Subject: Evaporative air cooler for next summer

We sell fans and heaters to small shops, garages and homes with patios. Our dry-climate dealers want a wheeled evaporative air cooler. We plan on 30,000 a year.

It should move at least 2,000 m³/h at the highest of three fan speeds. It runs from a grounded 120 V, 15 A outlet and draws no more than 250 W. The air should sweep from side to side by itself, at least 25 degrees each way. The user also sets it up or down, at least 20 degrees each way, and it stays there.

It must hold at least 45 L. People will fill it with a bucket, add ice, or leave a garden hose on, and then it must stop filling by itself. Our hose kit ends in a G 3/8 nut and carries up to 0.5 MPa. The hose water must leave its outlet at least two outlet bores above the tank's brim. The water level should show from the front, and the tank must drain without being tipped.

It goes through doorways and stands against walls: at most 800 mm wide, 550 mm deep and 1,150 mm high when closed. Empty, it may weigh 20 kg, since two people lift it into a van. It gets rolled about full on hard floors.

It has to pass UL 507. A 12 mm rod pushed in from the front must not reach the fan. Everything inside will be damp, and the water is often hard.

Factory cost should stay under US$110.

We assemble in our own plant. Around us are sheet-metal and stamping shops, machinists, rotational, blow and injection moulders with presses of all sizes, die casters, extruders, rubber and foam converters, powder coaters and the usual appliance component dealers.

---

**What the brief means in numbers**

- Air: 2,000 m³/h is 0.56 m³/s.
- Weight: 20 kg plus some 60 L of water is 80 kg. On an uneven floor two diagonal castors may carry it all, 40 kg each.
- Everything inside is wet, and mains voltage is in there too.

**Getting enough wet pad into the cabinet**

1. *Pads on three sides.* One rear pad, with the cabinet at the brief's limits, has an opening of about 626 x 711 mm, or 0.45 m². The air crosses it at 1.25 m/s. Openings of 534 x 580 mm at the rear and 284 x 580 mm at each side give about 0.64 m² and 0.9 m/s in a smaller cabinet. The pads are 40 mm thick and stand 7 mm behind the slats, so the slats stay drier.

2. *Tank at the foot.* A tank above the pads would need no pump, but would put over 50 kg at the top of a narrow cabinet. Below, it also catches what runs off the pads. The panels' feet stand 14 mm deep inside its rim.

3. *Polypropylene cabinet.* Steel sheet of 0.8 mm weighs 6.3 kg/m², PP of 2.5 mm 2.3 kg/m². Over the tank, front and top, steel adds about 5 kg, which breaks the 20 kg limit, and its cut edges rust. The tank's wall is 3 mm.

**Moving the air, and keeping fingers out**

4. *Axial fan, 406 mm.* Through its 422 mm shroud 0.56 m³/s flows at 4 m/s. A blower with half that mouth area doubles the speed and loses four times the velocity pressure, 38 against 9.5 Pa. Tip clearance is 8 mm.

5. *Pressed blades on a steel spider.* At 1,400 rpm a 55 g aluminium blade pulls 0.055 x 0.136 x 147² = 160 N, shared by two 4 mm rivets. A die-cast hub takes an M6 set screw, under which a plastic hub would creep.

6. *Guard moulded into the front panel.* Its bars leave gaps of 9.4 mm. Without the short last bar at top and bottom, 11.7 mm would stay open against the shroud. That is only 0.3 mm too narrow for the 12 mm rod, which moulding tolerance can use up. Bars and stays cover about 27% of the opening.

7. *Motor behind the fan, on four arms that stand on edge.* Each is 2.66 mm steel, 44 mm deep along the air's path, so it is stiff against the motor's overhang and blocks little air. The stream cools the motor.

**Steering the air**

8. *Sideways by motor.* A 6 rpm geared motor turns an eccentric pin at 9 mm radius in the slot of a driver. The driver moves eight upright louvers, 43 mm apart, on 18 mm cranks: asin(9/18) = 30 degrees each way.

9. *Up and down by hand.* A second motor and switch would cost more than two thumb levers, so the cost aim decides. Each lever turns a bank of five louvers through one link and stops at 29.8 degrees. A rubber washer squeezed by 15% holds the setting.

10. *A third bearing in each level louver.* On its end pins alone the longest blade would sag about 3.5 mm at mid-span. On an 18 mm crank that is 11 degrees of error. A notched lug behind the grille's upright bars carries each blade beside the link.

**Lifting and sharing the water**

11. *One pump, three troughs.* The feed lies about 0.85 m above the pump, which manages 1.8 m. The side troughs have 15 drip holes and the rear one 27, close to the ratio of the pads' widths. Their inlets of 6.2 and 8.4 mm have areas in much the same ratio.

12. *Filling.* Bucket water and melting ice run from a well under the loose lid down a pipe into the tank. The float valve has a G 3/8 thread and is rated 0.5 MPa. Its 7 mm spout ends 21 mm above the brim. A float and stick carry a red flag behind a front window. A rubber plug in the floor drains the tank.

**Keeping mains and water apart**

13. The switches sit in a box of flame-retardant ABS, with a 4 mm sponge ring squeezed to 2.8 mm and a drain hole at the lowest corner. Live passes a 3.15 A fuse. Pump and swing motor get power only while the fan is switched on. The motor's shell and arms are earthed.

**Making 30,000 a year**

- Tank, panels, pillars, top, lid, troughs: injection-moulded PP. A rotomoulded tank at 20 minutes a cycle needs 10,000 hours a year from one mould. Moulding asks for even walls, draft and bosses along the pull. The tank's walls lean 3 degrees, and its arched hollows open downward.
- Outlet panel, level louvers, knobs, levers: ABS, for the visible faces.
- Louver links, driver, swing wheel: acetal, because they slide.
- Motor arms, spider, blades, pump strap: progressive dies, with holes clear of the bends.
- Fan hub: aluminium die casting, bore reamed.
- Feed tubes and fill pipe: extruded and cut. Washers and sponge ring: die-cut. Plug and grommet: compression-moulded EPDM.
- Bought: pads, motors, pump, riser hose, valve, switches, capacitor, cord, fuse, and castors of 50 kg each.
- One tapping screw, 3.9 x 13, does 79 of the joints, which saves tools and stock.

**Putting it together**

1. Press the plug and castors into the tank; strap down the pump.
2. Lay links, louvers and levers in the outlet panel and shut their bearings.
3. Fit upright louvers, driver and swing motor to the front panel, then the outlet panel, controls, window and level gauge.
4. Rivet and balance the fan, lock it on the motor, and screw the arms to the front panel around the shroud.
5. Stand front and pillars on the tank; wire up and close the switch box.
6. Fit troughs, fitting and hoses to the top cover, and mount it.
7. Strap the pads to their panels, fit the float valve to the left one, hook the panels into the rim and screw them on. Push on the knobs, lay the lid in its seat and test.

**Check against the brief**

- Size: met as drawn, 708 x 476 x 1,017 mm over valve, levers, screw heads and lid, within 800 x 550 x 1,150 mm.
- Empty mass: met, 17.9 kg of 20 kg.
- Air flow: to be tested. With only four upright louvers I estimate 2,750 to 3,200 m³/h, good to about 20%. At worst that is 2,200, so the other four may cost no more than 200.
- Supply and power: met, 198 + 18 + 4 = 220 W of 250 W at 120 V, three speeds.
- Water: met, 54 L where the valve shuts against 45 L needed, 60 L to the brim.
- Hose: met, G 3/8 at 0.5 MPa; 21 mm of air gap against 14 mm needed.
- Filling, ice, drain: met. The tank has no overflow, so a careless bucket can flood it, and pulling the plug wets the hand. Both stay open: it needs an overflow and a drain tap.
- Level: missed at the bottom. The gauge already reads empty with about 65 mm of water left. A longer stick and window must show the rest, with the float moved clear of the castor socket below it.
- Sweep: to be tested. The louvers swing 30 degrees, about 28 after play. Thin blades of 42 mm in an ideal stream leave a share of roughly e^(-π x 42 / spacing) of that angle unturned. Four louvers 100 mm apart would leave 27% and turn the air about 21 degrees. Eight, 43 mm apart, leave 5% and turn it about 27. Real air parts from the blades and some passes outside them, so the 25 degrees aren't sure. If they aren't reached, the eccentric pin must sit further out, in a longer slot.
- Tilt: to be tested, both the air's angle and the holding. Play and air can move a bank by 7 degrees, which leaves the louvers about 23. Too small an angle calls for longer lever slots, slipping for a tighter washer.
- 12 mm rod: not shown under a push. The guard's widest gap is 9.4 mm, 2.6 mm too narrow for it. But its PP bars are 2.6 x 2.5 mm and 37 mm long between stays, and about 23 N sideways on each of two spreads them that far. Gauge the first mouldings with the rod pushed; if it passes, the bars must be thicker or the stays closer.
- Rolling full: to be tested. 77.9 kg shared evenly by two castors is 39 kg each. A rating of 40 kg would leave almost nothing for bumps, so the castors are rated 50 kg, on the same stem.
- Damp and hard water: not shown. Scale can close the 3 mm drip holes, and the motor arms and spider have bare cut edges. Both motors in the air and the capacitor must be ordered for damp, the steel coated after stamping, and a run on hard water must show how often the troughs need cleaning.
- UL 507: to be tested.
- Cost: not costed. Quotes and assembly times must show it under US$110. Hand tilt, one main screw size and shared mouldings serve it.

Weak spots, all but the first two accepted for now:

- The motor mount's lowest frequency may lie anywhere from 17 to 31 Hz, depending on how firmly the panel's edges are held. The fan turns at up to 23 Hz, so it needs a tap test. More screws along the panel's edges and stiffer ribs behind it must lift the mount clear of that, which a second tap test has to show.
- About 27 N at its top edge tips the empty cooler, which is too little. On an open hinged door 22 N would do, so the lid lies loose. The castors must stand further apart front to rear; how far has to be worked out, and the wheels must stay within the brief's 550 mm of depth however they swivel.
- The side panels may bow by 3 to 4 mm until their screws pull them flat.
- The panel screws stand proud of the flanges.
- The outlet panel's gate mark shows on a grille bar.

**A cooler that can still tip over**

The model that follows has neither the wider stance nor the stiffer motor mount yet. Both hold up its release; so does the sweep, unless a test shows 25 degrees, and so do the other needs not yet shown or missed above.

design.py (build123d, millimetres) builds the pieces and their assembly, and ends with product, the parts list, where each made piece names the folder of its shop programs. Its other words: bodies: what moves as one, the first standing still; joins: how the copies of a body hold; joints: a tree, each at 0 in the pose drawn; holds_by: the pair that keeps a setting, or hand, or load; flexible: thin and springy; stops: copies that meet at the end of a range; loops: pins that close a linkage; cables: drawn only; order: each copy with the way it comes from, and how far; show: about six seconds of the product at work; along: threaded on before the wire is fixed; carries: the load of its use; yearly: how many are made in a year; spec: the ratings, loads, sizes and flows of such a product. Part 1 of 3:

FILE: design.py
"""Evaporative air cooler: tank of 60 L to the brim (54 L at the float valve's level), three honeycomb pads, 406 mm fan, powered swing and hand-set tilt."""
from functools import cache
from math import asin, atan2, copysign, cos, degrees, hypot, radians, sin, sqrt, tan

from build123d import *


# Mouldings and screws
WALL, DRAFT, RIB_DRAFT, PLAY = 2.5, 1, 0.7, 0.3
SCREW, PILOT, CLEAR, SMALL_SCREW, SMALL_PILOT = 3.9, 3.1, 4.3, 2.9, 2.3  # tapping screws ST3.9 and ST2.9 and their holes
BOSS, CUP = 8.2, 13.6  # a screw boss, and the cup that fits over it
JOINT, CUP_PLAY = 1, 0.5  # large mouldings shrink unevenly: the gap between two, and the added play round their screws
LAND, CRUSH = 2.8, 0.15  # length of a push-on seat, and how far its ribs or its ring bite
STRETCH, BARB = 0.5, 0.45  # a spigot over the bore of its hose, and the height of its barb

# Cabinet
HALF_W, HALF_D, CORNER = 340, 222, 16
SEAM = CORNER + 1  # from the front or the rear to the side panel
LAP = 42  # from the front or the rear to the edge of the flange behind the side panel
Z_LEDGE, Z_RIM, Z_FAN, Z_TOP = 275, 290, 570, 965
TAB, TAB_Y, TAB_X, TAB_Z, TOP_TAB_Z = 2.6, 206.5, 200, 302, 950  # lugs of tank and top cover
TAB_REACH = HALF_D - TAB_Y - TAB / 2
PILLAR_X, PILLAR_SCREW, SHELF = 314, (308, 190), 3  # the pillar's foot and head screws
REAR_SEAM, CORD_X = 305, 315
PILLAR_LIP, PILLAR_R = 3.5, 10  # the lip behind the rear panel, and the corner's inside: they shrink about alike

# Tank
TANK_W, TANK_D, TANK_Z, TANK_WALL, TANK_DRAFT = 330, 207, 48, 3, 3
ARCHES, ARCH_STEP, ARCH_BEVEL = ((226, 157), (188, 93), (150, 43)), 4, 4  # half span and rise
FLUTE_WAIST, FLUTE_FOOT, FLUTE_DEPTH = 42, 112, 8
CASTOR_X, CASTOR_Y, CASTOR_H, CASTOR_TRAIL, WHEEL = 269, 171, 61, 19, 50  # near enough to the wall for a toe to reach the brake
STEM, STEM_L = 11, 22  # the castors' standard stem with its spring ring
Z_FLOOR = TANK_Z + TANK_WALL
DRAIN, DRAIN_AT = 20, (90, 140)
PUMP_Y, PUMP_NOSE, PUMP_W, PUMP_H, STRAP_Y, STRAP_SCREW, STRAP_BOSS = 125, 17, 50, 48, 155, 42, 14
STRAP_W, STRAP_T, STRAP_R, STRAP_END = 18, 0.76, 1.5, 51

# Front: x to the right of the fan's axis, y above it, z out of the front panel's face
SLANT = 15
OUTLET_R, OUTLET_H, OUTLET_WALL, OPENING_R = 274, 8, 3.7, 227
GRILLE_ANGLE, GRILLE_PITCH, GRILLE_SPINE, GRILLE_BAR = 42, 80, 12, 3.4
PLENUM_R, PLENUM_RIGHT, PLENUM_ROOF, BAY_RIGHT, BAY_STEP, PLENUM_DEPTH = 254, 290, 145, 297, 36, 100
SHROUD_R, SHROUD_WALL, SHROUD_END = 211, 3.6, 176
GUARD_PITCH, GUARD_BARS, GUARD_SPAN, GUARD_STAYS, GUARD_BAR, GUARD_H = 12, 36, 40, 10, 2.6, 8  # its gaps stop a 12 mm finger
RIB, RIB_H, LOWER_RIBS, UPPER_RIBS, LEFT_RIBS, RIGHT_RIBS, HEAD_RIB = 3, 64, (-160, 0, 160), (25, 105, 185), (-50, 150), (-100, 100), 365
OUTLET_SCREWS = [(265 * cos(radians(a)), 265 * sin(radians(a))) for a in (105, 165, 225, 285)] + [(314, 330), (314, -150)]
CUP_DEPTH = 8.5
WINDOW_AT, WINDOW_L, WINDOW_W, WINDOW_SCREW = (-295, -178), 180, 16, 101
INNER_BOSS = 14.5  # from the front panel's face to the tips of the bosses behind it

# Louvers
BLADE_FRONT, BLADE_REAR, BLADE_T, PIN, CRANK, LUG_W, LUG_T = 18, 24, 3, 5, 18, 14, 3
LOUVER_PITCH, TILT_Z, SWING_Z, END_PLAY = 41.5, -20, -69, 0.8
SEAT = PIN / 2 + PLAY / 2  # from a pivot to the retainer that shuts its notch
TILT_SEATS = [(round(sqrt((OPENING_R + 2) ** 2 - (k * LOUVER_PITCH - LUG_W / 2) ** 2)), k * LOUVER_PITCH) for k in range(1, 6)]  # half length, height
TILT_SIDES = (1, -1, 1, -1, 1)  # the way that each level louver's crank pin points; its middle bearing lies on the other side
MIDDLE_SLOT, MIDDLE_PLAY = 6, 1  # the blade's slot for that bearing, and the added depth of its notch
SWING_SEATS = [(round(sqrt((SHROUD_R + 2) ** 2 - (x - LUG_W / 2) ** 2)), x) for x in (21.5, 64.5, 107.5, 150.5)]  # half length, offset
RETAINER_SCREWS = [(sqrt(240 ** 2 - y ** 2), y) for y in (-186, -62, 62, 186)]
MOUNT_SCREWS = [(213, -86), (213, 86)]
LEVER_X, LEVER_W, LEVER_R, LEVER_TAB, LEVER_SLOT, LEVER_SCREW, SHAFT_FLATS = 277, 24, 30, 4.4, 36, 81, 4
WASHER, WASHER_T, WASHER_SQUEEZE = 12, 3, 0.45
LEVER_LEFT = LEVER_X - LEVER_W / 2
LEVER_CHEEKS = (LEVER_LEFT - WASHER_T + WASHER_SQUEEZE, LEVER_LEFT + LEVER_W)
LEVER_ARM = OUTLET_H - 1 - TILT_Z
TILT = degrees(atan2(LEVER_SLOT / 2, LEVER_ARM) - asin(LEVER_TAB / 2 / hypot(LEVER_SLOT / 2, LEVER_ARM)))
LINK_T, LINK_W = 3, 12
SWING_X, SWING_Y, SWING_MOTOR_Y, SWING_EARS, THROW = 250, 130, 152, 60, 9
SWING_SHAFT, SWING_HOLE, SWING_ROOF = 15, 2 * THROW + 12, SWING_MOTOR_Y - PLENUM_ROOF
SWING_D, SWING_FLAT, WHEEL_SCREW_Z, WHEEL_BOSS = 7, 5.5, 11.5, 11
CAPACITOR_AT, CAPACITOR_EAR, CAPACITOR_BOSS = (245, 40), 31, 9

# Fan and motor
FAN_R, FAN_Z, FAN_BLADES, FAN_PITCH, FAN_CAMBER, FAN_T, FAN_BEND = 203, -170, 5, 20, 14, 1.21, 10
SPIDER_T, SPIDER_R, SPIDER_BORE, SPIDER_ARM, SPIDER_REACH, FLAP, FLAP_FROM, SPIDER_BEND = 2.66, 36, 12.1, 16, 112, 22, 58, 3
RIVET, RIVET_HOLE, BLADE_RIVETS, HUB_RIVETS = 4, 4.1, [(70, SPIDER_ARM / 2 + 13), (100, SPIDER_ARM / 2 + 13)], 21
HUB_L, HUB_FLANGE, HUB_SCREW_Z, SHAFT = 22, 3, -8, 12
MOTOR_Z, MOTOR_R, MOTOR_FRONT, MOTOR_REAR, MOTOR_SCREW_R, MOTOR_SCREW_PITCH, MOTOR_LUG_T = -242, 69.5, 36, 68, 84, 28, 3
ARM_T, ARM_W, ARM_BEND, ARM_R, ARM_LEG, ARM_FOOT, ARM_BOSS = 2.66, 44, 3, 237, 34, 22, 12
ARM_SCREWS = [(ARM_R + s * 9, 15) for s in (-1, 1)]
ARM_HOLE, MOTOR_HOLE, EARTH_R, EARTH_TAG_T, TIE_R, WIRE, LEAD = 4.8, 5.8, 120, 0.8, 180, 1.8, 6
ARM_FOOT_Z = -PLENUM_DEPTH - WALL - ARM_BOSS
ARM_L = ARM_FOOT_Z - MOTOR_Z

# Controls
PLATE_AT, PLATE_L, PLATE_W, PLATE_H, PLATE_SCREW = (-155, 304), 344, 84, 6, 138
KNOB_PITCH, KNOB, SPEED_KNOB, KNOB_BASE, KNOB_TOP, SPEED_STEP, SWITCH_STEP = 91, 42, 48, 6.6, 19, 30, 45
SWITCH_Z, SWITCH_EARS, SPINDLE, SPINDLE_FLAT = -5.5, 38, 6, 4.5
BOX_L, BOX_W, BOX_H, BOX_WALL, BOX_SCREWS, GASKET_T, GASKET_SQUEEZE = 304, 56, 46, 2, (180, 82), 4, 1.2
GROMMET_X, GROMMET_HOLE, GROMMET_WIRES, GROMMET_R, CORD = 45, 28, 7, 9, 7.8
FUSE_X, FUSE_BASE, FUSE_Z = -KNOB_PITCH / 2, 3, 9
SEAL_OUTSIDE, SEAL_INSIDE = (BOX_L + 16, BOX_W + 16), (BOX_L + 2 * BOX_WALL, BOX_W + 2 * BOX_WALL)
BOX_CUPS = GridLocations(*BOX_SCREWS, 2, 2).local_locations
BOX_Z = -WALL - GASKET_T + GASKET_SQUEEZE

# Side and rear panels: x along the panel, y above the middle of its opening, z out of its flange
Z_PANEL, PANEL_OPENING, PANEL_H, SLAT_Z, FRAME, FRAME_H, FRAME_WALL = 613, 580, 10, 1, 16, 618, WALL
HANDLE_W, HANDLE_H, HANDLE_DEPTH, BEAD_W, BEAD_H = 122, 38, 26, 4, 1.2
PANEL_FOOT = Z_LEDGE + JOINT - Z_PANEL  # it stands inside the tank's rim
SIDE_OPENING, REAR_OPENING, SIDE_SCREW, REAR_SCREW, PANEL_SCREW_Z, PANEL_BOSS = 284, 534, 190, 292, (602, 941), 8.5
PAD_H, PAD_T, PAD_Z, HOLDER_W, HOLDER_Y, HOLDER_SCREW, HOLDER_BOSS = 590, 40, -6, 18, 190, 21, 14.5
PAD_SHELF, PAD_SHELF_PITCH = 48, 57
VALVE_Z, VALVE_THREAD, VALVE_SHANK = 322, 16.66, 16  # G 3/8
VALVE_COLLAR, PANEL_LIFT = 21, 70  # the valve's square collar, and the lift that takes its float over the rim

# Top cover: z above its lower edge
CROWN, CROWN_R, PLATEAU, SEAT_Z = 42, 1100, 47, 38
LID_R, LID_Y, LID_T, LID_REAR, LID_PLAY, LID_LIFT = 165, 125, 14, 184, 1.2, 4  # the seat's wall guides the lid over this lift; then it comes off
WELL_Z, WELL_REAR = 4, 177

# Water
TROUGH_W, TROUGH_H, TROUGH_Z, TROUGH_IN, TROUGH_EAR, TROUGH_WALL = 32, 54, 968, 24, 25, 2
DRIPS, INLET_BORE = {SIDE_OPENING: 15, REAR_OPENING: 27}, {SIDE_OPENING: 6.2, REAR_OPENING: 8.4}  # they share the water by the pads' widths
FEED_Z, FEED, RISER, FILL, FILL_AT, HOSE_WALL, SPIGOT, FITTING, FITTING_R = 952, 14, 16, 32, (-100, 110), 1.5, 20, 15, 7
FITTING_SCREWS = PolarLocations(24, 2, 45).local_locations
FLOAT_AT, FLOAT_D, FLOAT_H, STICK_T, STICK_W, FLOAT_TRAVEL, GUIDE_Z, GUIDE_H = (-290, -168), 42, 28, 3, 8, 155, 292, 20
GUIDE_SCREWS = (-268, -250)

FRONT = Pos(0, -HALF_D, Z_FAN) * Rot(90, 0, 0)
PLATE = Pos(*PLATE_AT) * Rot(0, 0, SLANT)
FLIP = Rot(180, 0, 0)
SIDES = [(90, HALF_W, SIDE_OPENING), (270, HALF_W, SIDE_OPENING), (180, HALF_D, REAR_OPENING)]  # right, left, rear
PANELS = [Rot(0, 0, turn) * Pos(0, -out, Z_PANEL) * Rot(90, 0, 0) for turn, out, _ in SIDES]
TROUGHS = [Rot(0, 0, turn) * Pos(0, TROUGH_IN - out, TROUGH_Z) for turn, out, _ in SIDES]
ARMS = [Rot(0, 0, turn) for turn in (45, 135, 225, 315)]
BELOW, ABOVE = (Align.CENTER, Align.CENTER, Align.MAX), (Align.CENTER, Align.CENTER, Align.MIN)


# Features that many mouldings share

def block(length, width, start, end, radius=0, draft=DRAFT):
    """A rectangle at height start, drawn in by the draft on its way to height end."""
    with BuildPart() as part:
        with BuildSketch(Plane.XY.offset(start)):
            RectangleRounded(length, width, radius) if radius else Rectangle(length, width)
        extrude(amount=end - start, taper=draft)
    return part.part


def oval(length, width, start, end, draft=DRAFT):
    with BuildPart() as part:
        with BuildSketch(Plane.XY.offset(start)):
            SlotOverall(length, width)
        extrude(amount=end - start, taper=draft)
    return part.part


def post(diameter, start, end, draft=DRAFT):
    radius, other = diameter / 2, diameter / 2 - abs(end - start) * tan(radians(draft))
    with BuildPart() as part:
        with BuildSketch(Plane.XZ):
            Polygon((0, start), (radius, start), (other, end), (0, end), align=None)
        revolve(axis=Axis.Z)
    return part.part


def boss(root, tip, outside=BOSS, pilot=PILOT):
    with BuildPart() as part:
        add(post(outside, tip, root, -DRAFT))
        add(post(pilot, tip, root, RIB_DRAFT), mode=Mode.SUBTRACT)
    return part.part


def socket(section, mouth, floor):
    """The room for a pushed-in end: a straight land at the floor, and a drafted lead-in."""
    land = floor + copysign(LAND, mouth - floor)
    with BuildPart() as room:
        for end, draft in ((floor, 0), (mouth, -RIB_DRAFT)):
            with BuildSketch(Plane.XY.offset(land)):
                add(section)
            extrude(amount=end - land, taper=draft)
    return room.part


def flatted(diameter, across):
    """The section of a shaft with one flat, which faces +y."""
    with BuildSketch() as section:
        Circle(diameter / 2)
        split(bisect_by=Plane.XZ.offset(diameter / 2 - across), keep=Keep.TOP)
    return section.sketch


def spigot(bore, root, tip, barb=BARB):
    """A hose of this bore stretches over it, and further over its barb."""
    shank, back = (bore + STRETCH) / 2, copysign(1, root - tip)
    with BuildPart() as part:
        with BuildSketch(Plane.XZ):
            Polygon((0, root), (shank, root), (shank, tip + 6 * back), (shank + barb, tip + 5.4 * back), (bore / 2 - 0.2, tip), (0, tip), align=None)
        revolve(axis=Axis.Z)
    return part.part


def add_cups(places, depth, play=0):
    """Cups that take another piece's bosses; z runs from the face that the bosses come through."""
    with Locations(*places):
        add(post(CUP + 2 * play, 0, depth + WALL))
        add([post(BOSS + 0.9 + 2 * play, 0, depth), post(CLEAR + 2 * play, depth, depth + WALL, 0)], mode=Mode.SUBTRACT)


def lug(root, pivot, thickness=LUG_T):
    """A plate beside x = 0 with an open notch for a louver's pin."""
    tip = pivot + (SEAT if pivot > root else -SEAT)
    with BuildPart() as part:
        with Locations((thickness / 2 + 0.03, 0)):
            add(block(thickness, LUG_W, tip, root, draft=-RIB_DRAFT))
        with BuildSketch(Plane.YZ):
            with Locations((0, tip)):
                SlotCenterToCenter(2 * SEAT, 2 * SEAT, rotation=90)
        extrude(amount=2 * LUG_T, both=True, mode=Mode.SUBTRACT)
    return part.part


def tab(hole, root, tip):
    """A lug for one screw along y."""
    with BuildPart() as part:
        add(block(20, TAB + 2 * abs(hole - root) * tan(radians(RIB_DRAFT)), root, tip, draft=RIB_DRAFT))
        with Locations(Pos(0, 0, hole) * Rot(90, 0, 0)):
            Cylinder(CLEAR / 2, 2 * TAB, mode=Mode.SUBTRACT)
    return part.part


def gusset(span, root, tip):
    with BuildPart() as part:
        with BuildSketch(Plane.XZ):
            Polygon((-span / 2, root), (span / 2, root), (6, tip), (-6, tip), align=None)
        extrude(amount=WALL, both=True)
        add(block(2 * span, WALL, root, tip, draft=RIB_DRAFT), mode=Mode.INTERSECT)
    return part.part


def strip(line, thickness, radius, width):
    """A metal strip, bent along a line through the middle of its thickness."""
    with BuildPart() as part:
        with BuildSketch(Plane.YZ):
            with BuildLine():
                FilletPolyline(*line, radius=radius + thickness / 2)
            trace(line_width=thickness)
        extrude(amount=width / 2, both=True)
    return part.part


# Tank

def tank_body(inset):
    """The tank's outside, or a skin that lies inset within it."""
    top, bottom, slope = Z_LEDGE - TANK_WALL, TANK_Z + inset, tan(radians(TANK_DRAFT))
    foot = TANK_Z - top - 3
    walls = {turn: Plane(Rot(0, 0, turn) * Pos(0, -out, top) * Rot(90 + TANK_DRAFT, 0, 0)) for turn, out in ((0, TANK_D), (90, TANK_W), (180, TANK_D), (270, TANK_W))}
    with BuildPart() as body:
        for z in (bottom, top + inset):
            with BuildSketch(Plane.XY.offset(z)):
                RectangleRounded(2 * (TANK_W - inset - (top - z) * slope), 2 * (TANK_D - inset - (top - z) * slope), 20 - inset)
        loft()
        fillet(body.edges().group_by(Axis.Z)[0], 5 - inset)
        for wall in (walls[0], walls[180]):  # three arches, each a bevelled step deeper
            for k, (span, rise) in enumerate(ARCHES):
                for depth in (-1, 1):
                    with BuildSketch(wall.offset(-(k + depth) * ARCH_STEP - inset)):
                        with BuildLine():
                            grow = 0.4 * inset - depth * ARCH_BEVEL
                            half = span + 1.4 * grow
                            Bezier((-half, foot), (0, foot + 2 * (rise + grow)), (half, foot))
                            Line((half, foot), (-half, foot))
                        make_face()
                loft(mode=Mode.SUBTRACT)
        with BuildSketch(walls[90], walls[270]):  # waisted flutes
            with BuildLine():
                waist = Polyline((0, 5), (FLUTE_WAIST - 2 + inset, 5), (FLUTE_WAIST + 2 + inset, -82))
                flare = RadiusArc(waist @ 1, (FLUTE_FOOT + 1.1 * inset, foot), 500)
                Line(flare @ 1, (0, foot))
                mirror(about=Plane.YZ)
            make_face()
        extrude(amount=FLUTE_DEPTH + inset, both=True, mode=Mode.SUBTRACT)
        with GridLocations(2 * HALF_W, 0, 2, 1), Locations((0, 0, -130)):
            Sphere(205 + inset, rotation=(90, 0, 0), mode=Mode.SUBTRACT)  # the foot of each flute arches up
        with GridLocations(2 * CASTOR_X, 2 * CASTOR_Y, 2, 2):
            add(post(86 + 4.4 * inset, TANK_Z - 2, CASTOR_H + inset, 63), mode=Mode.SUBTRACT)  # room for the castors to swivel
        with Locations((0, TANK_D - 4)):
            add(block(346 - 2 * inset, 22 - 2 * inset, top + inset, top - 22 + inset, draft=TANK_DRAFT))  # grip rail at the rear
        out = TANK_WALL + JOINT + PLAY - inset
        add(block(2 * (HALF_W + out), 2 * (HALF_D + out), Z_RIM, top + inset, CORNER + out))  # rim
    return body.part


TANK_TABS = [(s * TAB_X, -TAB_Y) for s in (-1, 1)] + [(s * PILLAR_X, TAB_Y) for s in (-1, 1)]


def make_tank():
    with BuildPart() as gussets:  # they tie the castors' sockets to the floor and the wall
        with Locations((-CASTOR_X, -CASTOR_Y)), PolarLocations(0, 3, 30, 180):
            add(gusset(120, Z_FLOOR - 1, CASTOR_H + STEM_L))
        add(tank_body(TANK_WALL - 1), mode=Mode.INTERSECT)
        mirror(about=Plane.YZ)
        mirror(about=Plane.XZ)
    with BuildPart() as tank:
        add(tank_body(0))
        add(tank_body(TANK_WALL), mode=Mode.SUBTRACT)
        add(gussets.part)
        with Locations(*[(s * x, 0) for x in (60, 120, 180) for s in (-1, 1)]):
            add(block(2.4, 330, Z_FLOOR, Z_FLOOR + 22))  # floor ribs
        with Locations((0, PUMP_Y - PUMP_NOSE - 1.5)):
            add(block(30, 2.2, Z_FLOOR, Z_FLOOR + 4))  # keeps the pump under its strap
        with GridLocations(2 * CASTOR_X, 2 * CASTOR_Y, 2, 2):  # blind sockets
            add(post(STEM + 2 * TANK_WALL + 0.8, CASTOR_H + TANK_WALL, CASTOR_H + STEM_L + 4))
            add(post(STEM + 1.4, CASTOR_H, CASTOR_H + 1.5, 30), mode=Mode.SUBTRACT)  # lead-in for the stem's ring
            add(post(STEM - 0.08, CASTOR_H, CASTOR_H + STEM_L + 1, 0), mode=Mode.SUBTRACT)  # it guides the whole stem; the ring holds it in
        with Locations((-STRAP_SCREW, STRAP_Y), (STRAP_SCREW, STRAP_Y)):
            add(boss(Z_FLOOR, Z_FLOOR + STRAP_BOSS))
        with Locations(*TANK_TABS):
            add(tab(TAB_Z, Z_LEDGE, TAB_Z + 9))
        with Locations(DRAIN_AT):
            add(post(DRAIN, TANK_Z, Z_FLOOR, 0), mode=Mode.SUBTRACT)
    return tank.part


def make_drain_plug():
    seat, wall = DRAIN / 2 + 0.2, 1.5
    with BuildPart() as plug:
        with BuildSketch(Plane.XZ):
            Polygon((0, -3), (15, -3), (15, 0), (seat, 0), (seat, TANK_WALL), (seat + 0.2, TANK_WALL + 0.6), (seat - 0.6, 8), (seat - wall, 8), (seat - wall, 0), (0, 0), align=None)
        revolve(axis=Axis.Z)
        with BuildSketch(Plane.XY.offset(-3)), Locations((0, 24)):  # pull ring
            Circle(17)
            Circle(12, mode=Mode.SUBTRACT)
        extrude(amount=-3)
    return plug.part


STRAP_DROP = PUMP_H - STRAP_BOSS
STRAP_LEG = PUMP_W / 2 + STRAP_T / 2 + PLAY
STRAP_HALF = [(STRAP_LEG, STRAP_T / 2), (STRAP_LEG, STRAP_T / 2 - STRAP_DROP), (STRAP_END, STRAP_T / 2 - STRAP_DROP)]
STRAP_LINE = [(-y, z) for y, z in STRAP_HALF[::-1]] + STRAP_HALF


def make_pump_strap():
    with BuildPart() as strap:
        add(strip(STRAP_LINE, STRAP_T, STRAP_R, STRAP_W))
        with Locations((0, -STRAP_SCREW, -STRAP_DROP), (0, STRAP_SCREW, -STRAP_DROP)):
            Cylinder(CLEAR / 2, 4, mode=Mode.SUBTRACT)
    return strap.part


# Front panel and outlet

def plenum(grow):
    """The air passage from the fan shroud to the outlet, with a bay for the louvers' drives"""
    floor = -PLENUM_DEPTH - grow
    with BuildPart() as room:
        add(post(2 * (PLENUM_R + grow), 0, floor, 2 * DRAFT))
        for right, roof, end in ((BAY_RIGHT, SWING_MOTOR_Y, -BAY_STEP - grow), (PLENUM_RIGHT, PLENUM_ROOF, floor)):
            with Locations((right / 2, 0)):
                add(block(right + 2 * grow, 2 * (roof + grow), 0, end, 6 + grow, 2 * DRAFT))
    return room.part

def shroud():
    """The ring round the fan, with the stays of the finger guard across its front"""
    front, taper, reach = -PLENUM_DEPTH, 0.75, SHROUD_R + SHROUD_WALL / 2
    with BuildPart() as ring:
        with BuildSketch(Plane.XZ):
            Polygon((SHROUD_R, front), (SHROUD_R + taper, -SHROUD_END), (SHROUD_R + SHROUD_WALL - taper, -SHROUD_END), (SHROUD_R + SHROUD_WALL, front), align=None)
        revolve(axis=Axis.Z)
        add([p * block(GUARD_BAR, 2 * sqrt(reach ** 2 - p.position.X ** 2), front, front - GUARD_H, draft=2) for p in GridLocations(GUARD_SPAN, 0, GUARD_STAYS, 1).local_locations])
    return ring.part

def cheek(half_width, face, radius, depth):
    """A slab as high as the cabinet, with both upright front edges rounded."""
    with BuildPart() as slab:
        with BuildSketch(Plane.XZ):
            with Locations((0, face)):
                RectangleRounded(2 * half_width, 4 * LAP, radius, align=(Align.CENTER, Align.MAX))
            split(bisect_by=Plane.XZ.offset(depth), keep=Keep.BOTTOM)
        extrude(amount=Z_FAN, both=True)
    return slab.part


def front_room(inset):
    with BuildPart() as room:
        with BuildSketch(Plane.XZ) as section:
            near = HALF_W - WALL - 0.8 * inset  # a thinner flange and a tighter radius keep the corner's wall even
            Polygon((-near, -inset), (-near - 0.4, -LAP), (near + 0.4, -LAP), (near, -inset), align=None)
            fillet(section.vertices().group_by(Axis.Y)[-1], CORNER - 2 * WALL)
        extrude(amount=Z_FAN, both=True)
    return room.part


FRONT_CUPS = [Pos(x, y) * FLIP for x, y in OUTLET_SCREWS] + [PLATE * Pos(s * PLATE_SCREW, 0) * FLIP for s in (-1, 1)]
SIDE_BOSSES = [Pos(s * (HALF_W - WALL), z - Z_FAN, SIDE_SCREW - HALF_D) * Rot(0, s * 90, 0) for s in (-1, 1) for z in PANEL_SCREW_Z]
SWING_SEAT = Pos(SWING_X, SWING_MOTOR_Y, SWING_Z) * Rot(90, 0, 180)  # z runs down the swing motor's shaft
WINDOW_SCREWS = [(WINDOW_AT[0], WINDOW_AT[1] + s * WINDOW_SCREW) for s in (-1, 1)]
GUIDE_Y = GUIDE_Z + GUIDE_H / 2 - Z_FAN


def front_ribs():
    """They brace the plenum, which carries the motor, against the panel's edges"""
    with BuildPart() as ribs:
        for side, heights in ((-1, LEFT_RIBS), (1, (*RIGHT_RIBS, HEAD_RIB))):
            with Locations(*[(side * (HALF_W + UPPER_RIBS[0]) / 2, y) for y in heights]):
                add(block(HALF_W - UPPER_RIBS[0], RIB, -WALL, 1 - LAP, draft=RIB_DRAFT))
        add(front_room(WALL / 2), mode=Mode.INTERSECT)
        for end, places in ((Z_LEDGE + JOINT - Z_FAN, LOWER_RIBS), (Z_TOP - JOINT - Z_FAN, UPPER_RIBS)):
            with Locations(*[(x, end / 2) for x in places]):
                add(block(RIB, abs(end), -WALL, -RIB_H, draft=RIB_DRAFT))
    return ribs.part


def make_front_panel():
    with BuildPart() as panel:
        add(cheek(HALF_W, 0, CORNER, SEAM))
        with Locations((0, 0, -SEAM)):
            Box(2 * (HALF_W - WALL), 2 * Z_FAN, LAP - SEAM, align=BELOW)  # flanges behind the side panels
        add(front_room(WALL), mode=Mode.SUBTRACT)
        with Locations((0, (Z_TOP + Z_LEDGE) / 2 - Z_FAN)):
            Box(3 * HALF_W, Z_TOP - Z_LEDGE, 4 * LAP, mode=Mode.INTERSECT)
        add([front_ribs(), plenum(WALL)])
        add([plenum(0), post(2 * SHROUD_R + SHROUD_WALL, 0, -SHROUD_END, 0)], mode=Mode.SUBTRACT)
        with Locations(Pos(*WINDOW_AT) * Rot(0, 0, 90)):
            add(oval(WINDOW_L, WINDOW_W, 0, -WALL, 0), mode=Mode.SUBTRACT)
        add_cups(FRONT_CUPS, CUP_DEPTH, CUP_PLAY)
        with Locations(*SIDE_BOSSES):
            add(boss(0, PANEL_BOSS))
            add(post(PILOT, PANEL_BOSS, -WALL, 0), mode=Mode.SUBTRACT)
        with Locations(*[(s * TAB_X, z - Z_FAN) for s in (-1, 1) for z in (TAB_Z, TOP_TAB_Z)]):
            add(boss(-WALL, -TAB_REACH))
        with Locations(*WINDOW_SCREWS, *[(x, GUIDE_Y) for x in GUIDE_SCREWS], *[PLATE * p for p in BOX_CUPS]):
            add(boss(-WALL, -INNER_BOSS))
        with Locations(PLATE):
            add(oval(2 * KNOB_PITCH + 66, 44, 0, PLATE_H - WALL - PLAY))  # a lip leads spilt water round the room for the switches
            add([oval(2 * KNOB_PITCH + 62, 40, 0, -WALL, 0), oval(2 * KNOB_PITCH + 62, 40, 0, PLATE_H, -DRAFT)], mode=Mode.SUBTRACT)
        with Locations(Rot(0, 0, 90), Rot(0, 0, 270)):  # bearings of the upright louvers
            with Locations(*[(half, s * x) for half, x in SWING_SEATS for s in (-1, 1)]):
                add(lug(-PLENUM_DEPTH, SWING_Z))
            with Locations(*MOUNT_SCREWS):
                add(boss(-PLENUM_DEPTH, SWING_Z + SEAT))
        with Locations(*ARMS):
            with Locations(((SHROUD_R + ARM_R) / 2 + 4, ARM_SCREWS[0][1])):
                add(block(ARM_R - SHROUD_R + 5, 2, -PLENUM_DEPTH - WALL, ARM_FOOT_Z, draft=RIB_DRAFT))  # rib to the shroud
            with Locations(*ARM_SCREWS):
                add(boss(-PLENUM_DEPTH - WALL, ARM_FOOT_Z))
                add(post(PILOT, ARM_FOOT_Z, -PLENUM_DEPTH - WALL, RIB_DRAFT), mode=Mode.SUBTRACT)
        with Locations((CAPACITOR_AT[0] + CAPACITOR_EAR, CAPACITOR_AT[1])):
            add(boss(-PLENUM_DEPTH, CAPACITOR_BOSS - PLENUM_DEPTH))
            add(post(PILOT, CAPACITOR_BOSS - PLENUM_DEPTH, -PLENUM_DEPTH - WALL, 0), mode=Mode.SUBTRACT)
        with Locations(SWING_SEAT):
            add(post(SWING_HOLE, 0, 2 * SWING_ROOF), mode=Mode.SUBTRACT)
            with GridLocations(SWING_EARS, 0, 2, 1):
                add(boss(SWING_ROOF + 1, 0))
                add(post(PILOT, 0, 2 * SWING_ROOF, 0), mode=Mode.SUBTRACT)
        add(shroud())
        with BuildSketch(Plane.XY.offset(-PLENUM_DEPTH)):  # the guard's bars
            with GridLocations(0, GUARD_PITCH, 1, GUARD_BARS):
                Rectangle(2 * PLENUM_R, GUARD_BAR)
            Circle(SHROUD_R + 1, mode=Mode.INTERSECT)
        extrude(amount=-WALL)
    return panel.part


def drop(radius):
    """The outlet's shape: round on the left, rising to the right."""
    with BuildSketch() as shape:
        with Locations(Rot(0, 0, SLANT) * Pos(HALF_W, 0)):
            SlotCenterToCenter(2 * HALF_W, 2 * radius)
    return shape.sketch


def outlet_body(inset):
    with BuildPart() as body:
        for reach, draft in ((OUTLET_H - inset, 41), (-CORNER, -DRAFT)):
            with BuildSketch():
                add(drop(OUTLET_R - 1.2 * inset))
            extrude(amount=reach, taper=draft)
        add(cheek(HALF_W + 4 - inset, OUTLET_H - inset, CORNER + OUTLET_H - inset, CORNER - 1), mode=Mode.INTERSECT)
    return body.part


def funnel(grow):
    with BuildPart() as room:
        with BuildSketch(Plane.XZ):
            Polygon((0, 0), (OPENING_R + grow, 0), (OPENING_R + grow, 1.5 - grow / 3), (OPENING_R + grow + 9, OUTLET_H - grow / 3), (OPENING_R + grow + 9, OUTLET_H + 1), (0, OUTLET_H + 1), align=None)
        revolve(axis=Axis.Z)
    return room.part


def grille():
    with BuildPart() as bars:
        for turn in (-GRILLE_ANGLE, GRILLE_ANGLE):
            with Locations(*[Pos(0, k * GRILLE_PITCH) * Rot(0, 0, turn) for k in range(-3, 4)]):
                add(block(3 * OUTLET_R, GRILLE_BAR, 0, OUTLET_H, draft=2))
        with GridLocations(2 * GRILLE_SPINE, 0, 2, 1):
            add(block(GRILLE_BAR, 2 * OUTLET_R, 0, OUTLET_H, draft=2))
        add(funnel(1), mode=Mode.INTERSECT)
    return bars.part


def make_outlet_panel():
    inside = OUTLET_H - OUTLET_WALL
    with BuildPart() as panel:
        add(outlet_body(0))
        add([outlet_body(OUTLET_WALL) - funnel(OUTLET_WALL + 0.5), cheek(HALF_W + PLAY, 0, CORNER, LAP)], mode=Mode.SUBTRACT)
        with Locations(Rot(), Rot(0, 0, 180)):  # bearings of the level louvers
            with Locations(*[(half, s * y) for half, y in TILT_SEATS for s in (-1, 1)]):
                add(lug(inside, TILT_Z))
            with Locations(*RETAINER_SCREWS):
                add(boss(inside, TILT_Z - SEAT))
        add(funnel(0), mode=Mode.SUBTRACT)
        add(grille())
        with Locations(*[(-side * GRILLE_SPINE - WALL / 2, s * y) for side, (_, y) in zip(TILT_SIDES, TILT_SEATS) for s in (-1, 1)]):
            add(lug(0, TILT_Z + MIDDLE_PLAY, WALL))  # middle bearings of the level louvers, behind the grille's upright bars
        add(block(2 * OPENING_R + 6, GRILLE_BAR, 0, TILT_Z - 2, draft=RIB_DRAFT))  # fixed slat between the two banks
        with Locations(*OUTLET_SCREWS):
            add(boss(inside, -CUP_DEPTH))
        with GridLocations(0, 2 * LOUVER_PITCH, 1, 2):
            with Locations(Pos(LEVER_CHEEKS[0], 0) * Rot(0, 0, 180), Pos(LEVER_CHEEKS[1], 0)):
                add(lug(inside, TILT_Z))
        with Locations((LEVER_X, 0)):
            add(block(53, 152, OUTLET_H, OUTLET_H - 1, 8, 5), mode=Mode.SUBTRACT)  # sunk field round the levers
            with GridLocations(0, 2 * LOUVER_PITCH, 1, 2):
                add(block(LEVER_W + 2, LEVER_SLOT, OUTLET_H, inside, draft=0), mode=Mode.SUBTRACT)
                add(block(LEVER_W + 2, LEVER_SLOT + 2, inside + 0.7, inside, draft=0), mode=Mode.SUBTRACT)  # room for the lever's drum
            with GridLocations(0, 2 * LEVER_SCREW, 1, 2):
                add(boss(inside, TILT_Z - SEAT))
    return panel.part


WINDOW_CUPS = [Pos(s * WINDOW_SCREW, 0) * FLIP for s in (-1, 1)]


def make_level_window():
    with BuildPart() as window:
        add(oval(2 * WINDOW_SCREW + 16, WINDOW_W + 8, 0, -2))
        add(oval(WINDOW_L - JOINT, WINDOW_W - PLAY, 0, WALL))
        add(oval(WINDOW_L - 6, WINDOW_W - 5, -2, WALL - 2), mode=Mode.SUBTRACT)
        with Locations((0, 0, WALL)), GridLocations(8, 0, 21, 1):
            Box(0.8, WINDOW_W - 5, 0.8, mode=Mode.SUBTRACT)  # scale
        add_cups(WINDOW_CUPS, INNER_BOSS - WALL)
    return window.part


# Louvers and their drives

def louver(half, side, crank_x=0):
    """A blade on two end pins. Its crank pin points to one side; blades of both sides together trap their link."""
    with BuildPart() as blade:
        with BuildSketch(Plane.YZ):
            with Locations(((BLADE_FRONT - BLADE_REAR) / 2, 0)):
                SlotOverall(BLADE_FRONT + BLADE_REAR, BLADE_T)
        extrude(amount=half - END_PLAY, both=True)
        with GridLocations(2 * half, 0, 2, 1):
            Cylinder(PIN / 2, 3 * LUG_T, rotation=(0, 90, 0))
        with Locations(Pos(crank_x - side * (LINK_T / 2 + PLAY), -CRANK) * Rot(0, side * 90, 0)):
            Box(2 * BLADE_T, CRANK, 2 * LINK_T + 5, align=ABOVE, mode=Mode.SUBTRACT)
            add(post(PIN, -4, LINK_T + 3, 0))
    return blade.part


def level_louver(k):
    """A third pin carries it beside the link, so that the blades of a bank stay parallel under their weight and the air."""
    with BuildPart() as blade:
        add(louver(TILT_SEATS[k][0], TILT_SIDES[k]))
        with Locations((-TILT_SIDES[k] * GRILLE_SPINE, 0)):
            with Locations((0, -PIN)):
                Box(MIDDLE_SLOT, BLADE_FRONT + 2 * PIN, 2 * BLADE_T, align=(Align.CENTER, Align.MIN, Align.CENTER), mode=Mode.SUBTRACT)
            Cylinder(PIN / 2, MIDDLE_SLOT + BLADE_T, rotation=(0, 90, 0))
    return blade.part


def make_lever_louver():
    half, end = TILT_SEATS[0][0], LEVER_CHEEKS[1] + LUG_T + 1
    with BuildPart() as blade:
        add(level_louver(0))
        with Locations(Rot(0, 90, 0)):
            add(post(PIN, half, end, 0))
        with Locations(*[(LEVER_LEFT, 0, s * (SHAFT_FLATS + PIN) / 2) for s in (-1, 1)]):
            Box(2 * LEVER_W, 2 * PIN, PIN, align=(Align.MIN, Align.CENTER, Align.CENTER), mode=Mode.SUBTRACT)  # flats for the lever
    return blade.part


def make_second_louver():
    return level_louver(1)


def make_third_louver():
    return level_louver(2)


def make_fourth_louver():
    return level_louver(3)


def make_fifth_louver():
    return level_louver(4)


def make_long_swing_louver():
    return louver(SWING_SEATS[0][0], -1, SWING_Y)


def make_second_swing_louver():
    return louver(SWING_SEATS[1][0], -1, SWING_Y)


def make_third_swing_louver():
    return louver(SWING_SEATS[2][0], -1, SWING_Y)


def make_short_swing_louver():
    """Its crank pin points up: the driver lies on the two outer louvers."""
    return louver(SWING_SEATS[3][0], 1, SWING_Y)


def retainer(seats, screws, inner, outer):
    """An arc that shuts a row of bearing notches."""
    with BuildPart() as arc:
        with BuildSketch():
            Circle(outer)
            Circle(inner, mode=Mode.SUBTRACT)
            with Locations((seats[-1][0], 0)):
                Rectangle(outer, 2 * seats[-1][1] + LUG_W, align=(Align.MIN, Align.CENTER), mode=Mode.INTERSECT)
            with Locations(*[(half, s * y) for half, y in seats[:-1] for s in (-1, 1)]):
                Rectangle(40, LUG_W, align=(Align.MAX, Align.CENTER), mode=Mode.SUBTRACT)
            with Locations(*screws):
                Circle(CLEAR / 2, mode=Mode.SUBTRACT)
        extrude(amount=WALL)
    return arc.part


def make_louver_retainer():
    return retainer(TILT_SEATS, RETAINER_SCREWS, OPENING_R + 1, PLENUM_R - 4)


def make_swing_mount():
    return retainer(SWING_SEATS, MOUNT_SCREWS, SHROUD_R + 1, PLENUM_R - 12)


def make_lever_retainer():
    """Its wedges hold each lever's cheeks together against the friction washer."""
    middle, between = sum(LEVER_CHEEKS) / 2 - LEVER_X, LEVER_CHEEKS[1] - LEVER_CHEEKS[0]
    with BuildPart() as plate:
        with BuildSketch():
            with Locations((middle, 0)):
                RectangleRounded(between + 4 * LUG_T + 0.6, 2 * LEVER_SCREW + 14, 5)
                with GridLocations(0, 2 * LOUVER_PITCH, 1, 2):
                    RectangleRounded(between + 2 * PLAY, WASHER + 3, 2, mode=Mode.SUBTRACT)
            with GridLocations(0, 2 * LEVER_SCREW, 1, 2):
                Circle(CLEAR / 2, mode=Mode.SUBTRACT)
        extrude(amount=WALL)
        with Locations((middle, -LOUVER_PITCH), (middle, LOUVER_PITCH)), GridLocations(between + 3 * LUG_T + 0.06, 2 * PIN + 1, 2, 2):
            add(block(LUG_T, PIN, 0, -4, draft=10))
    return plate.part


def make_louver_link():
    with BuildPart() as link:
        with BuildSketch():
            SlotCenterToCenter(4 * LOUVER_PITCH, LINK_W)
            with GridLocations(LOUVER_PITCH, 0, 5, 1):
                Circle((PIN + PLAY) / 2, mode=Mode.SUBTRACT)
        extrude(amount=LINK_T / 2, both=True)
    return link.part


def make_tilt_lever():
    def sector(inset):
        with BuildSketch() as shape:
            Circle(LEVER_R - inset)
            with Locations((1.1 * inset, 0)):
                Polygon((0, 0), (LEVER_R, -2 * LEVER_R * 0.94), (LEVER_R, 2 * LEVER_R * 0.94), align=None, mode=Mode.INTERSECT)
        return shape.sketch

    width = LEVER_W - 2 * PLAY
    with BuildPart() as lever:
        with BuildSketch():
            add(sector(0))
        extrude(amount=width, taper=DRAFT)
        with Locations((LEVER_R + 3, 0)):
            add(oval(14, LEVER_TAB, 0, width, RIB_DRAFT))  # thumb tab
        with BuildSketch(Plane.XY.offset(width)):
            add(sector(2.2))
        extrude(amount=WALL - width, taper=RIB_DRAFT, mode=Mode.SUBTRACT)
        add(post(2 * PIN, 0, LEVER_W, RIB_DRAFT))
        with BuildSketch():
            Circle(PIN / 2 + 0.1)
            Rectangle(2 * PIN, SHAFT_FLATS + 0.2, mode=Mode.INTERSECT)
        extrude(amount=LEVER_W, taper=-RIB_DRAFT, mode=Mode.SUBTRACT)
    return lever.part


def make_friction_washer():
    with BuildPart() as washer:
        Cylinder(WASHER / 2, WASHER_T, align=BELOW)
        Cylinder(PIN / 2, WASHER_T, align=BELOW, mode=Mode.SUBTRACT)
    return washer.part


SWING_LOUVERS = [s * x for _, x in SWING_SEATS for s in (-1, 1)]


def make_swing_driver():
    """It links the upright louvers; the swing wheel's pin runs in the slot of its head."""
    left = min(SWING_LOUVERS)
    with BuildPart() as driver:
        with BuildSketch():
            with Locations(((left + SWING_X) / 2, 0)):
                SlotCenterToCenter(SWING_X - left, LINK_W)
            with Locations((SWING_X, CRANK / 2 + THROW / 2 + 2)):
                SlotCenterToCenter(CRANK + THROW - 2, PIN + LINK_W, rotation=90)
            with Locations((SWING_X, CRANK)):
                SlotCenterToCenter(2 * THROW + 1, PIN + PLAY, rotation=90, mode=Mode.SUBTRACT)
            with Locations(*[(x, 0) for x in SWING_LOUVERS]):
                Circle((PIN + PLAY) / 2, mode=Mode.SUBTRACT)
        extrude(amount=LINK_T / 2, both=True)
    return driver.part


WHEEL_SCREW = Pos(0, 0, WHEEL_SCREW_Z) * Rot(-90, 0, 0)


def make_swing_wheel():
    with BuildPart() as wheel:
        add([post(2 * THROW + 8, SWING_SHAFT, SWING_SHAFT + WALL, 0), post(11, SWING_SHAFT, 5)])
        with Locations((0, -THROW)):
            add(post(PIN, SWING_SHAFT + WALL, SWING_MOTOR_Y - SWING_Y + 2 * LINK_T, RIB_DRAFT))
        with Locations((0, WHEEL_BOSS / 2)):
            add(block(6, WHEEL_BOSS, SWING_SHAFT, WHEEL_SCREW_Z - 3))
        add(socket(flatted(SWING_D + 0.2, SWING_FLAT + 0.2), 5, SWING_SHAFT), mode=Mode.SUBTRACT)  # slips on the swing motor's 7 mm shaft
        add(WHEEL_SCREW * post(SMALL_PILOT, 0, WHEEL_BOSS, 0), mode=Mode.SUBTRACT)  # for the screw that bears on its flat
    return wheel.part


# Fan and motor frame

def bend_frame(y, z, angle):
    """Turns what lies beyond y about a bend's axis at height z."""
    return Pos(0, y, z) * Rot(angle, 0, 0) * Pos(0, -y, -z)


FLAP_FRAME = bend_frame(SPIDER_ARM / 2, -SPIDER_BEND, -FAN_PITCH)
BLADE_ROOT, BLADE_ROOT_W, BLADE_TIP_W = 54, 34, 80


def fan_blade_half():
    """The flat of one half of a blade, from the crease outward."""
    with BuildSketch() as shape:
        with BuildLine():
            shoulder = (sqrt(FAN_R ** 2 - BLADE_TIP_W ** 2), BLADE_TIP_W)
            Polyline((FAN_R, 0), (BLADE_ROOT, 0), (BLADE_ROOT, BLADE_ROOT_W), shoulder)
            RadiusArc(shoulder, (FAN_R, 0), FAN_R)
        make_face()
        fillet(shape.vertices().sort_by(Axis.Y)[2:], 14)
    return shape.sketch


def make_fan_blade():
    with BuildPart() as blade:
        with BuildSketch():
            add(fan_blade_half())
            with Locations(*BLADE_RIVETS):
                Circle(RIVET_HOLE / 2, mode=Mode.SUBTRACT)
        extrude(amount=FAN_T)
        revolve(blade.faces().sort_by(Axis.Y)[0], Axis((0, 0, FAN_T + FAN_BEND), (-1, 0, 0)), FAN_CAMBER)
        with BuildSketch(Plane(bend_frame(0, FAN_T + FAN_BEND, -FAN_CAMBER))):
            add(fan_blade_half().mirror(Plane.XZ))
        extrude(amount=FAN_T, dir=Plane(bend_frame(0, 0, -FAN_CAMBER)).z_dir)
    return blade.part


def spider_flap(length):
    """The flat of the flap that carries a blade."""
    with BuildSketch() as shape:
        with Locations((FLAP_FROM, SPIDER_ARM / 2)):
            Rectangle(SPIDER_REACH - FLAP_FROM, length, align=(Align.MIN, Align.MIN))
        fillet(shape.vertices().group_by(Axis.Y)[-1], 5)
    return shape.sketch


def spider_star():
    with BuildSketch() as shape:
        Circle(SPIDER_R)
        with PolarLocations(0, FAN_BLADES):
            Rectangle(SPIDER_REACH, SPIDER_ARM, align=(Align.MIN, Align.CENTER))
    return shape.sketch


HUB_HOLES = PolarLocations(HUB_RIVETS, 3, 60).local_locations

def make_fan_spider():
    """Its bore centres it on the motor's shaft."""
    with BuildPart() as flap:
        with BuildSketch(Plane(FLAP_FRAME)):
            add(spider_flap(FLAP))
            with Locations(*BLADE_RIVETS):
                Circle(RIVET_HOLE / 2, mode=Mode.SUBTRACT)
        extrude(amount=SPIDER_T)
        revolve(flap.faces().sort_by(Axis.Y)[0], Axis((0, SPIDER_ARM / 2, -SPIDER_BEND), (1, 0, 0)), FAN_PITCH)
    with BuildPart() as spider:
        with BuildSketch():
            add(spider_star())
            Circle(SPIDER_BORE / 2, mode=Mode.SUBTRACT)
            with Locations(*HUB_HOLES):
                Circle(RIVET_HOLE / 2, mode=Mode.SUBTRACT)
        extrude(amount=SPIDER_T)
        with PolarLocations(0, FAN_BLADES):
            add(flap.part)
    return spider.part


HUB_BOSS, HUB_BOSS_W = 15, 11
HUB_SCREW = Pos(0, 0, HUB_SCREW_Z) * Rot(0, 90, 0)

def hub_body(bore, draft, screw_hole):
    with BuildPart() as hub:
        add([post(2 * HUB_RIVETS + 14, 0, -HUB_FLANGE), post(SHAFT + 8, -HUB_L, -HUB_FLANGE, -2)])
        with Locations((HUB_BOSS / 2, 0)):
            add(block(HUB_BOSS, HUB_BOSS_W, -HUB_FLANGE, HUB_SCREW_Z - HUB_BOSS_W / 2, 2, 2))
        add([post(bore, 0, -HUB_L, draft), HUB_SCREW * post(screw_hole, HUB_BOSS, 0, draft)], mode=Mode.SUBTRACT)
        with Locations(*HUB_HOLES):
            add(post(RIVET_HOLE, 0, -HUB_FLANGE, 0), mode=Mode.SUBTRACT)
    return hub.part


def make_fan_hub():
    return hub_body(SHAFT, 0, 6)  # M6 for the locking screw


ARM_HOLES = [*[(MOTOR_HOLE, (MOTOR_SCREW_R, ARM_L + s * MOTOR_SCREW_PITCH / 2)) for s in (-1, 1)], (CLEAR, (EARTH_R, ARM_L))]  # the last is for the earth stud


def arm_web(start):
    """The flat of a motor arm, from start on: x runs out from the fan's axis, y to the rear."""
    inner, outer, tip, front, rear = ARM_R - ARM_LEG / 2, ARM_R + ARM_LEG / 2, MOTOR_SCREW_R - 9, ARM_L - ARM_W / 2, ARM_L + ARM_W / 2
    with BuildSketch() as shape:
        Polygon((inner, start), (outer, start), (outer, rear), (tip, rear), (tip, front), (inner, front), align=None)
        fillet(shape.vertices().group_by(Axis.X)[0], 5)
        fillet(shape.vertices().sort_by_distance((inner, front))[0], 12)
        fillet(shape.vertices().sort_by_distance((outer, rear))[0], ARM_LEG)
    return shape.sketch


def make_motor_arm():
    """It stands on edge, which makes it stiff and lets the air by; only its foot is bent."""
    with BuildPart() as arm:
        with BuildSketch():
            add(arm_web(ARM_W / 2))
            for diameter, place in ARM_HOLES:
                with Locations(place):
                    Circle(diameter / 2, mode=Mode.SUBTRACT)
        extrude(amount=ARM_T)
        with Locations((ARM_R, 0)):
            add(strip([(ARM_T / 2, ARM_FOOT), (ARM_T / 2, ARM_T / 2), (ARM_W / 2, ARM_T / 2)], ARM_T, ARM_BEND, ARM_LEG))
        with Locations(*[Pos(x, 0, z) * Rot(90, 0, 0) for x, z in ARM_SCREWS]):
            Cylinder(ARM_HOLE / 2, 3 * ARM_T, mode=Mode.SUBTRACT)
    return arm.part


# Controls

def plate_body(inset):
    with BuildPart() as body:
        with BuildSketch():
            SlotOverall(PLATE_L - 3 * inset, PLATE_W - 3 * inset)
        extrude(amount=1, taper=5)
        with BuildSketch(Plane.XY.offset(PLATE_H - inset)):
            SlotOverall(PLATE_L - 24 - 0.5 * inset, PLATE_W - 17 - 0.5 * inset)
        loft([body.faces().sort_by(Axis.Z)[-1], *body.pending_faces])
    return body.part


def make_control_plate():
    inside = PLATE_H - WALL
    with BuildPart() as plate:
        add(plate_body(0))
        add(plate_body(WALL), mode=Mode.SUBTRACT)
        for x, knob, ticks in ((-KNOB_PITCH, KNOB, (0, SWITCH_STEP)), (0, SPEED_KNOB, range(0, 4 * SPEED_STEP, SPEED_STEP)), (KNOB_PITCH, KNOB, (0, SWITCH_STEP))):
            with Locations((x, 0)):
                add(post(12, inside, PLATE_H, 0), mode=Mode.SUBTRACT)
                with Locations(*[Rot(0, 0, -turn) * Pos(0, knob / 2 + 4, PLATE_H) for turn in ticks]):
                    Box(1.2, 5, 0.8, mode=Mode.SUBTRACT)
                with GridLocations(SWITCH_EARS, 0, 2, 1):
                    add(boss(inside, SWITCH_Z, 6, SMALL_PILOT))
        with Locations((FUSE_X, 0)):
            add(boss(inside, SWITCH_Z, 6, SMALL_PILOT))
        with GridLocations(2 * PLATE_SCREW, 0, 2, 1):
            add(boss(inside, -CUP_DEPTH))
    return plate.part


def knob_body(diameter, inset):
    with BuildPart() as body:
        add(post(diameter - 2.2 * inset, KNOB_BASE, KNOB_BASE + 5 - inset))
        chamfer(body.edges().sort_by(Axis.Z)[-1], 2.5 - inset / 2)
        add(block(10 - 2 * inset, diameter - 7 - 2 * inset, KNOB_BASE, KNOB_TOP - inset, 3 - inset, 3))  # grip bar
        fillet(body.edges().group_by(Axis.Z)[-1], 2 - inset)
    return body.part


def knob(diameter):
    with BuildPart() as part:
        add(knob_body(diameter, 0))
        add(knob_body(diameter, 1.6), mode=Mode.SUBTRACT)
        add(post(8.8, 4, KNOB_TOP - 1.5, -RIB_DRAFT))
        add(socket(flatted(SPINDLE + 0.2, SPINDLE_FLAT + 0.2), 4, KNOB_TOP - 2), mode=Mode.SUBTRACT)  # for a 6 mm flatted spindle
        for turn, face in ((0, SPINDLE_FLAT - SPINDLE / 2), (120, SPINDLE / 2), (240, SPINDLE / 2)):
            with Locations(Rot(0, 0, turn) * Pos(0, face - CRUSH + 0.5)):
                add(post(1, KNOB_TOP - 2, KNOB_TOP - 2 - LAND, 0))  # a rib that the spindle's tip crushes
                add(post(1 - 2 * CRUSH + 0.1, KNOB_TOP - 2 - LAND, 6, 0.5))  # it runs on lower, so that the knob doesn't rock
    return part.part


def make_knob():
    return knob(KNOB)


def make_speed_knob():
    return knob(SPEED_KNOB)


def make_switch_box():
    with BuildPart() as box:
        with BuildSketch():
            SlotOverall(BOX_L + 16, BOX_W + 16)
            with GridLocations(BOX_SCREWS[0], 0, 2, 1):
                SlotCenterToCenter(BOX_SCREWS[1], CUP + 3, rotation=90)
        extrude(amount=BOX_WALL)
        add(oval(BOX_L + 2 * BOX_WALL, BOX_W + 2 * BOX_WALL, 0, BOX_H, 2))
        add(oval(*SEAL_INSIDE, 0, -2, 0))  # the seal sits round this lip
        add([oval(BOX_L, BOX_W, 0, BOX_H - BOX_WALL, 2), oval(BOX_L, BOX_W, 0, -2, 0)], mode=Mode.SUBTRACT)
        with Locations(Pos((BOX_W - BOX_L) / 2, 0) * Rot(0, 0, SLANT) * Pos(0, BOX_W / 2 - 4)):
            add(post(3, BOX_H, BOX_H - BOX_WALL, 0), mode=Mode.SUBTRACT)  # drain at the lowest corner
        add_cups(BOX_CUPS, INNER_BOSS + BOX_Z)
        with Locations((GROMMET_X, 0)):
            add(post(GROMMET_HOLE, BOX_H, BOX_H - BOX_WALL, 0), mode=Mode.SUBTRACT)
    return box.part


def make_box_seal():
    with BuildPart() as seal:
        with BuildSketch():
            SlotOverall(*SEAL_OUTSIDE)
            SlotOverall(*SEAL_INSIDE, mode=Mode.SUBTRACT)
        extrude(amount=GASKET_T)
    return seal.part


GROMMET_HOLES = PolarLocations(GROMMET_R, GROMMET_WIRES + 1).local_locations


def make_grommet():
    """It seals the way into the switch box, with a tight bore for the cord, for the pump's lead and for each wire."""
    seat, end = GROMMET_HOLE / 2 + 0.4, -BOX_WALL - 2.5
    with BuildPart() as grommet:
        with BuildSketch(Plane.XZ):
            Polygon((0, 1.5), (seat + 2, 1.5), (seat + 2, 0), (seat, 0), (seat, -BOX_WALL), (seat + 0.4, -BOX_WALL - 0.6), (seat - 1, end), (0, end), align=None)
        revolve(axis=Axis.Z)
        add(post(CORD - 0.5, 1.5, end, 0), mode=Mode.SUBTRACT)
        add(GROMMET_HOLES[-1] * post(LEAD - 0.5, 1.5, end, 0), mode=Mode.SUBTRACT)
        with Locations(*GROMMET_HOLES[:-1]):
            add(post(WIRE - 0.3, 1.5, end, 0), mode=Mode.SUBTRACT)
    return grommet.part


# Pillars, panels and pads

PILLAR_H = Z_TOP - Z_LEDGE
PILLAR_SIDE_BOSSES = [Pos(-WALL, SIDE_SCREW - HALF_D, z - Z_LEDGE) * Rot(0, 90, 0) for z in PANEL_SCREW_Z]
PILLAR_HEAD = (PILLAR_SCREW[0] - HALF_W, PILLAR_SCREW[1] - HALF_D)
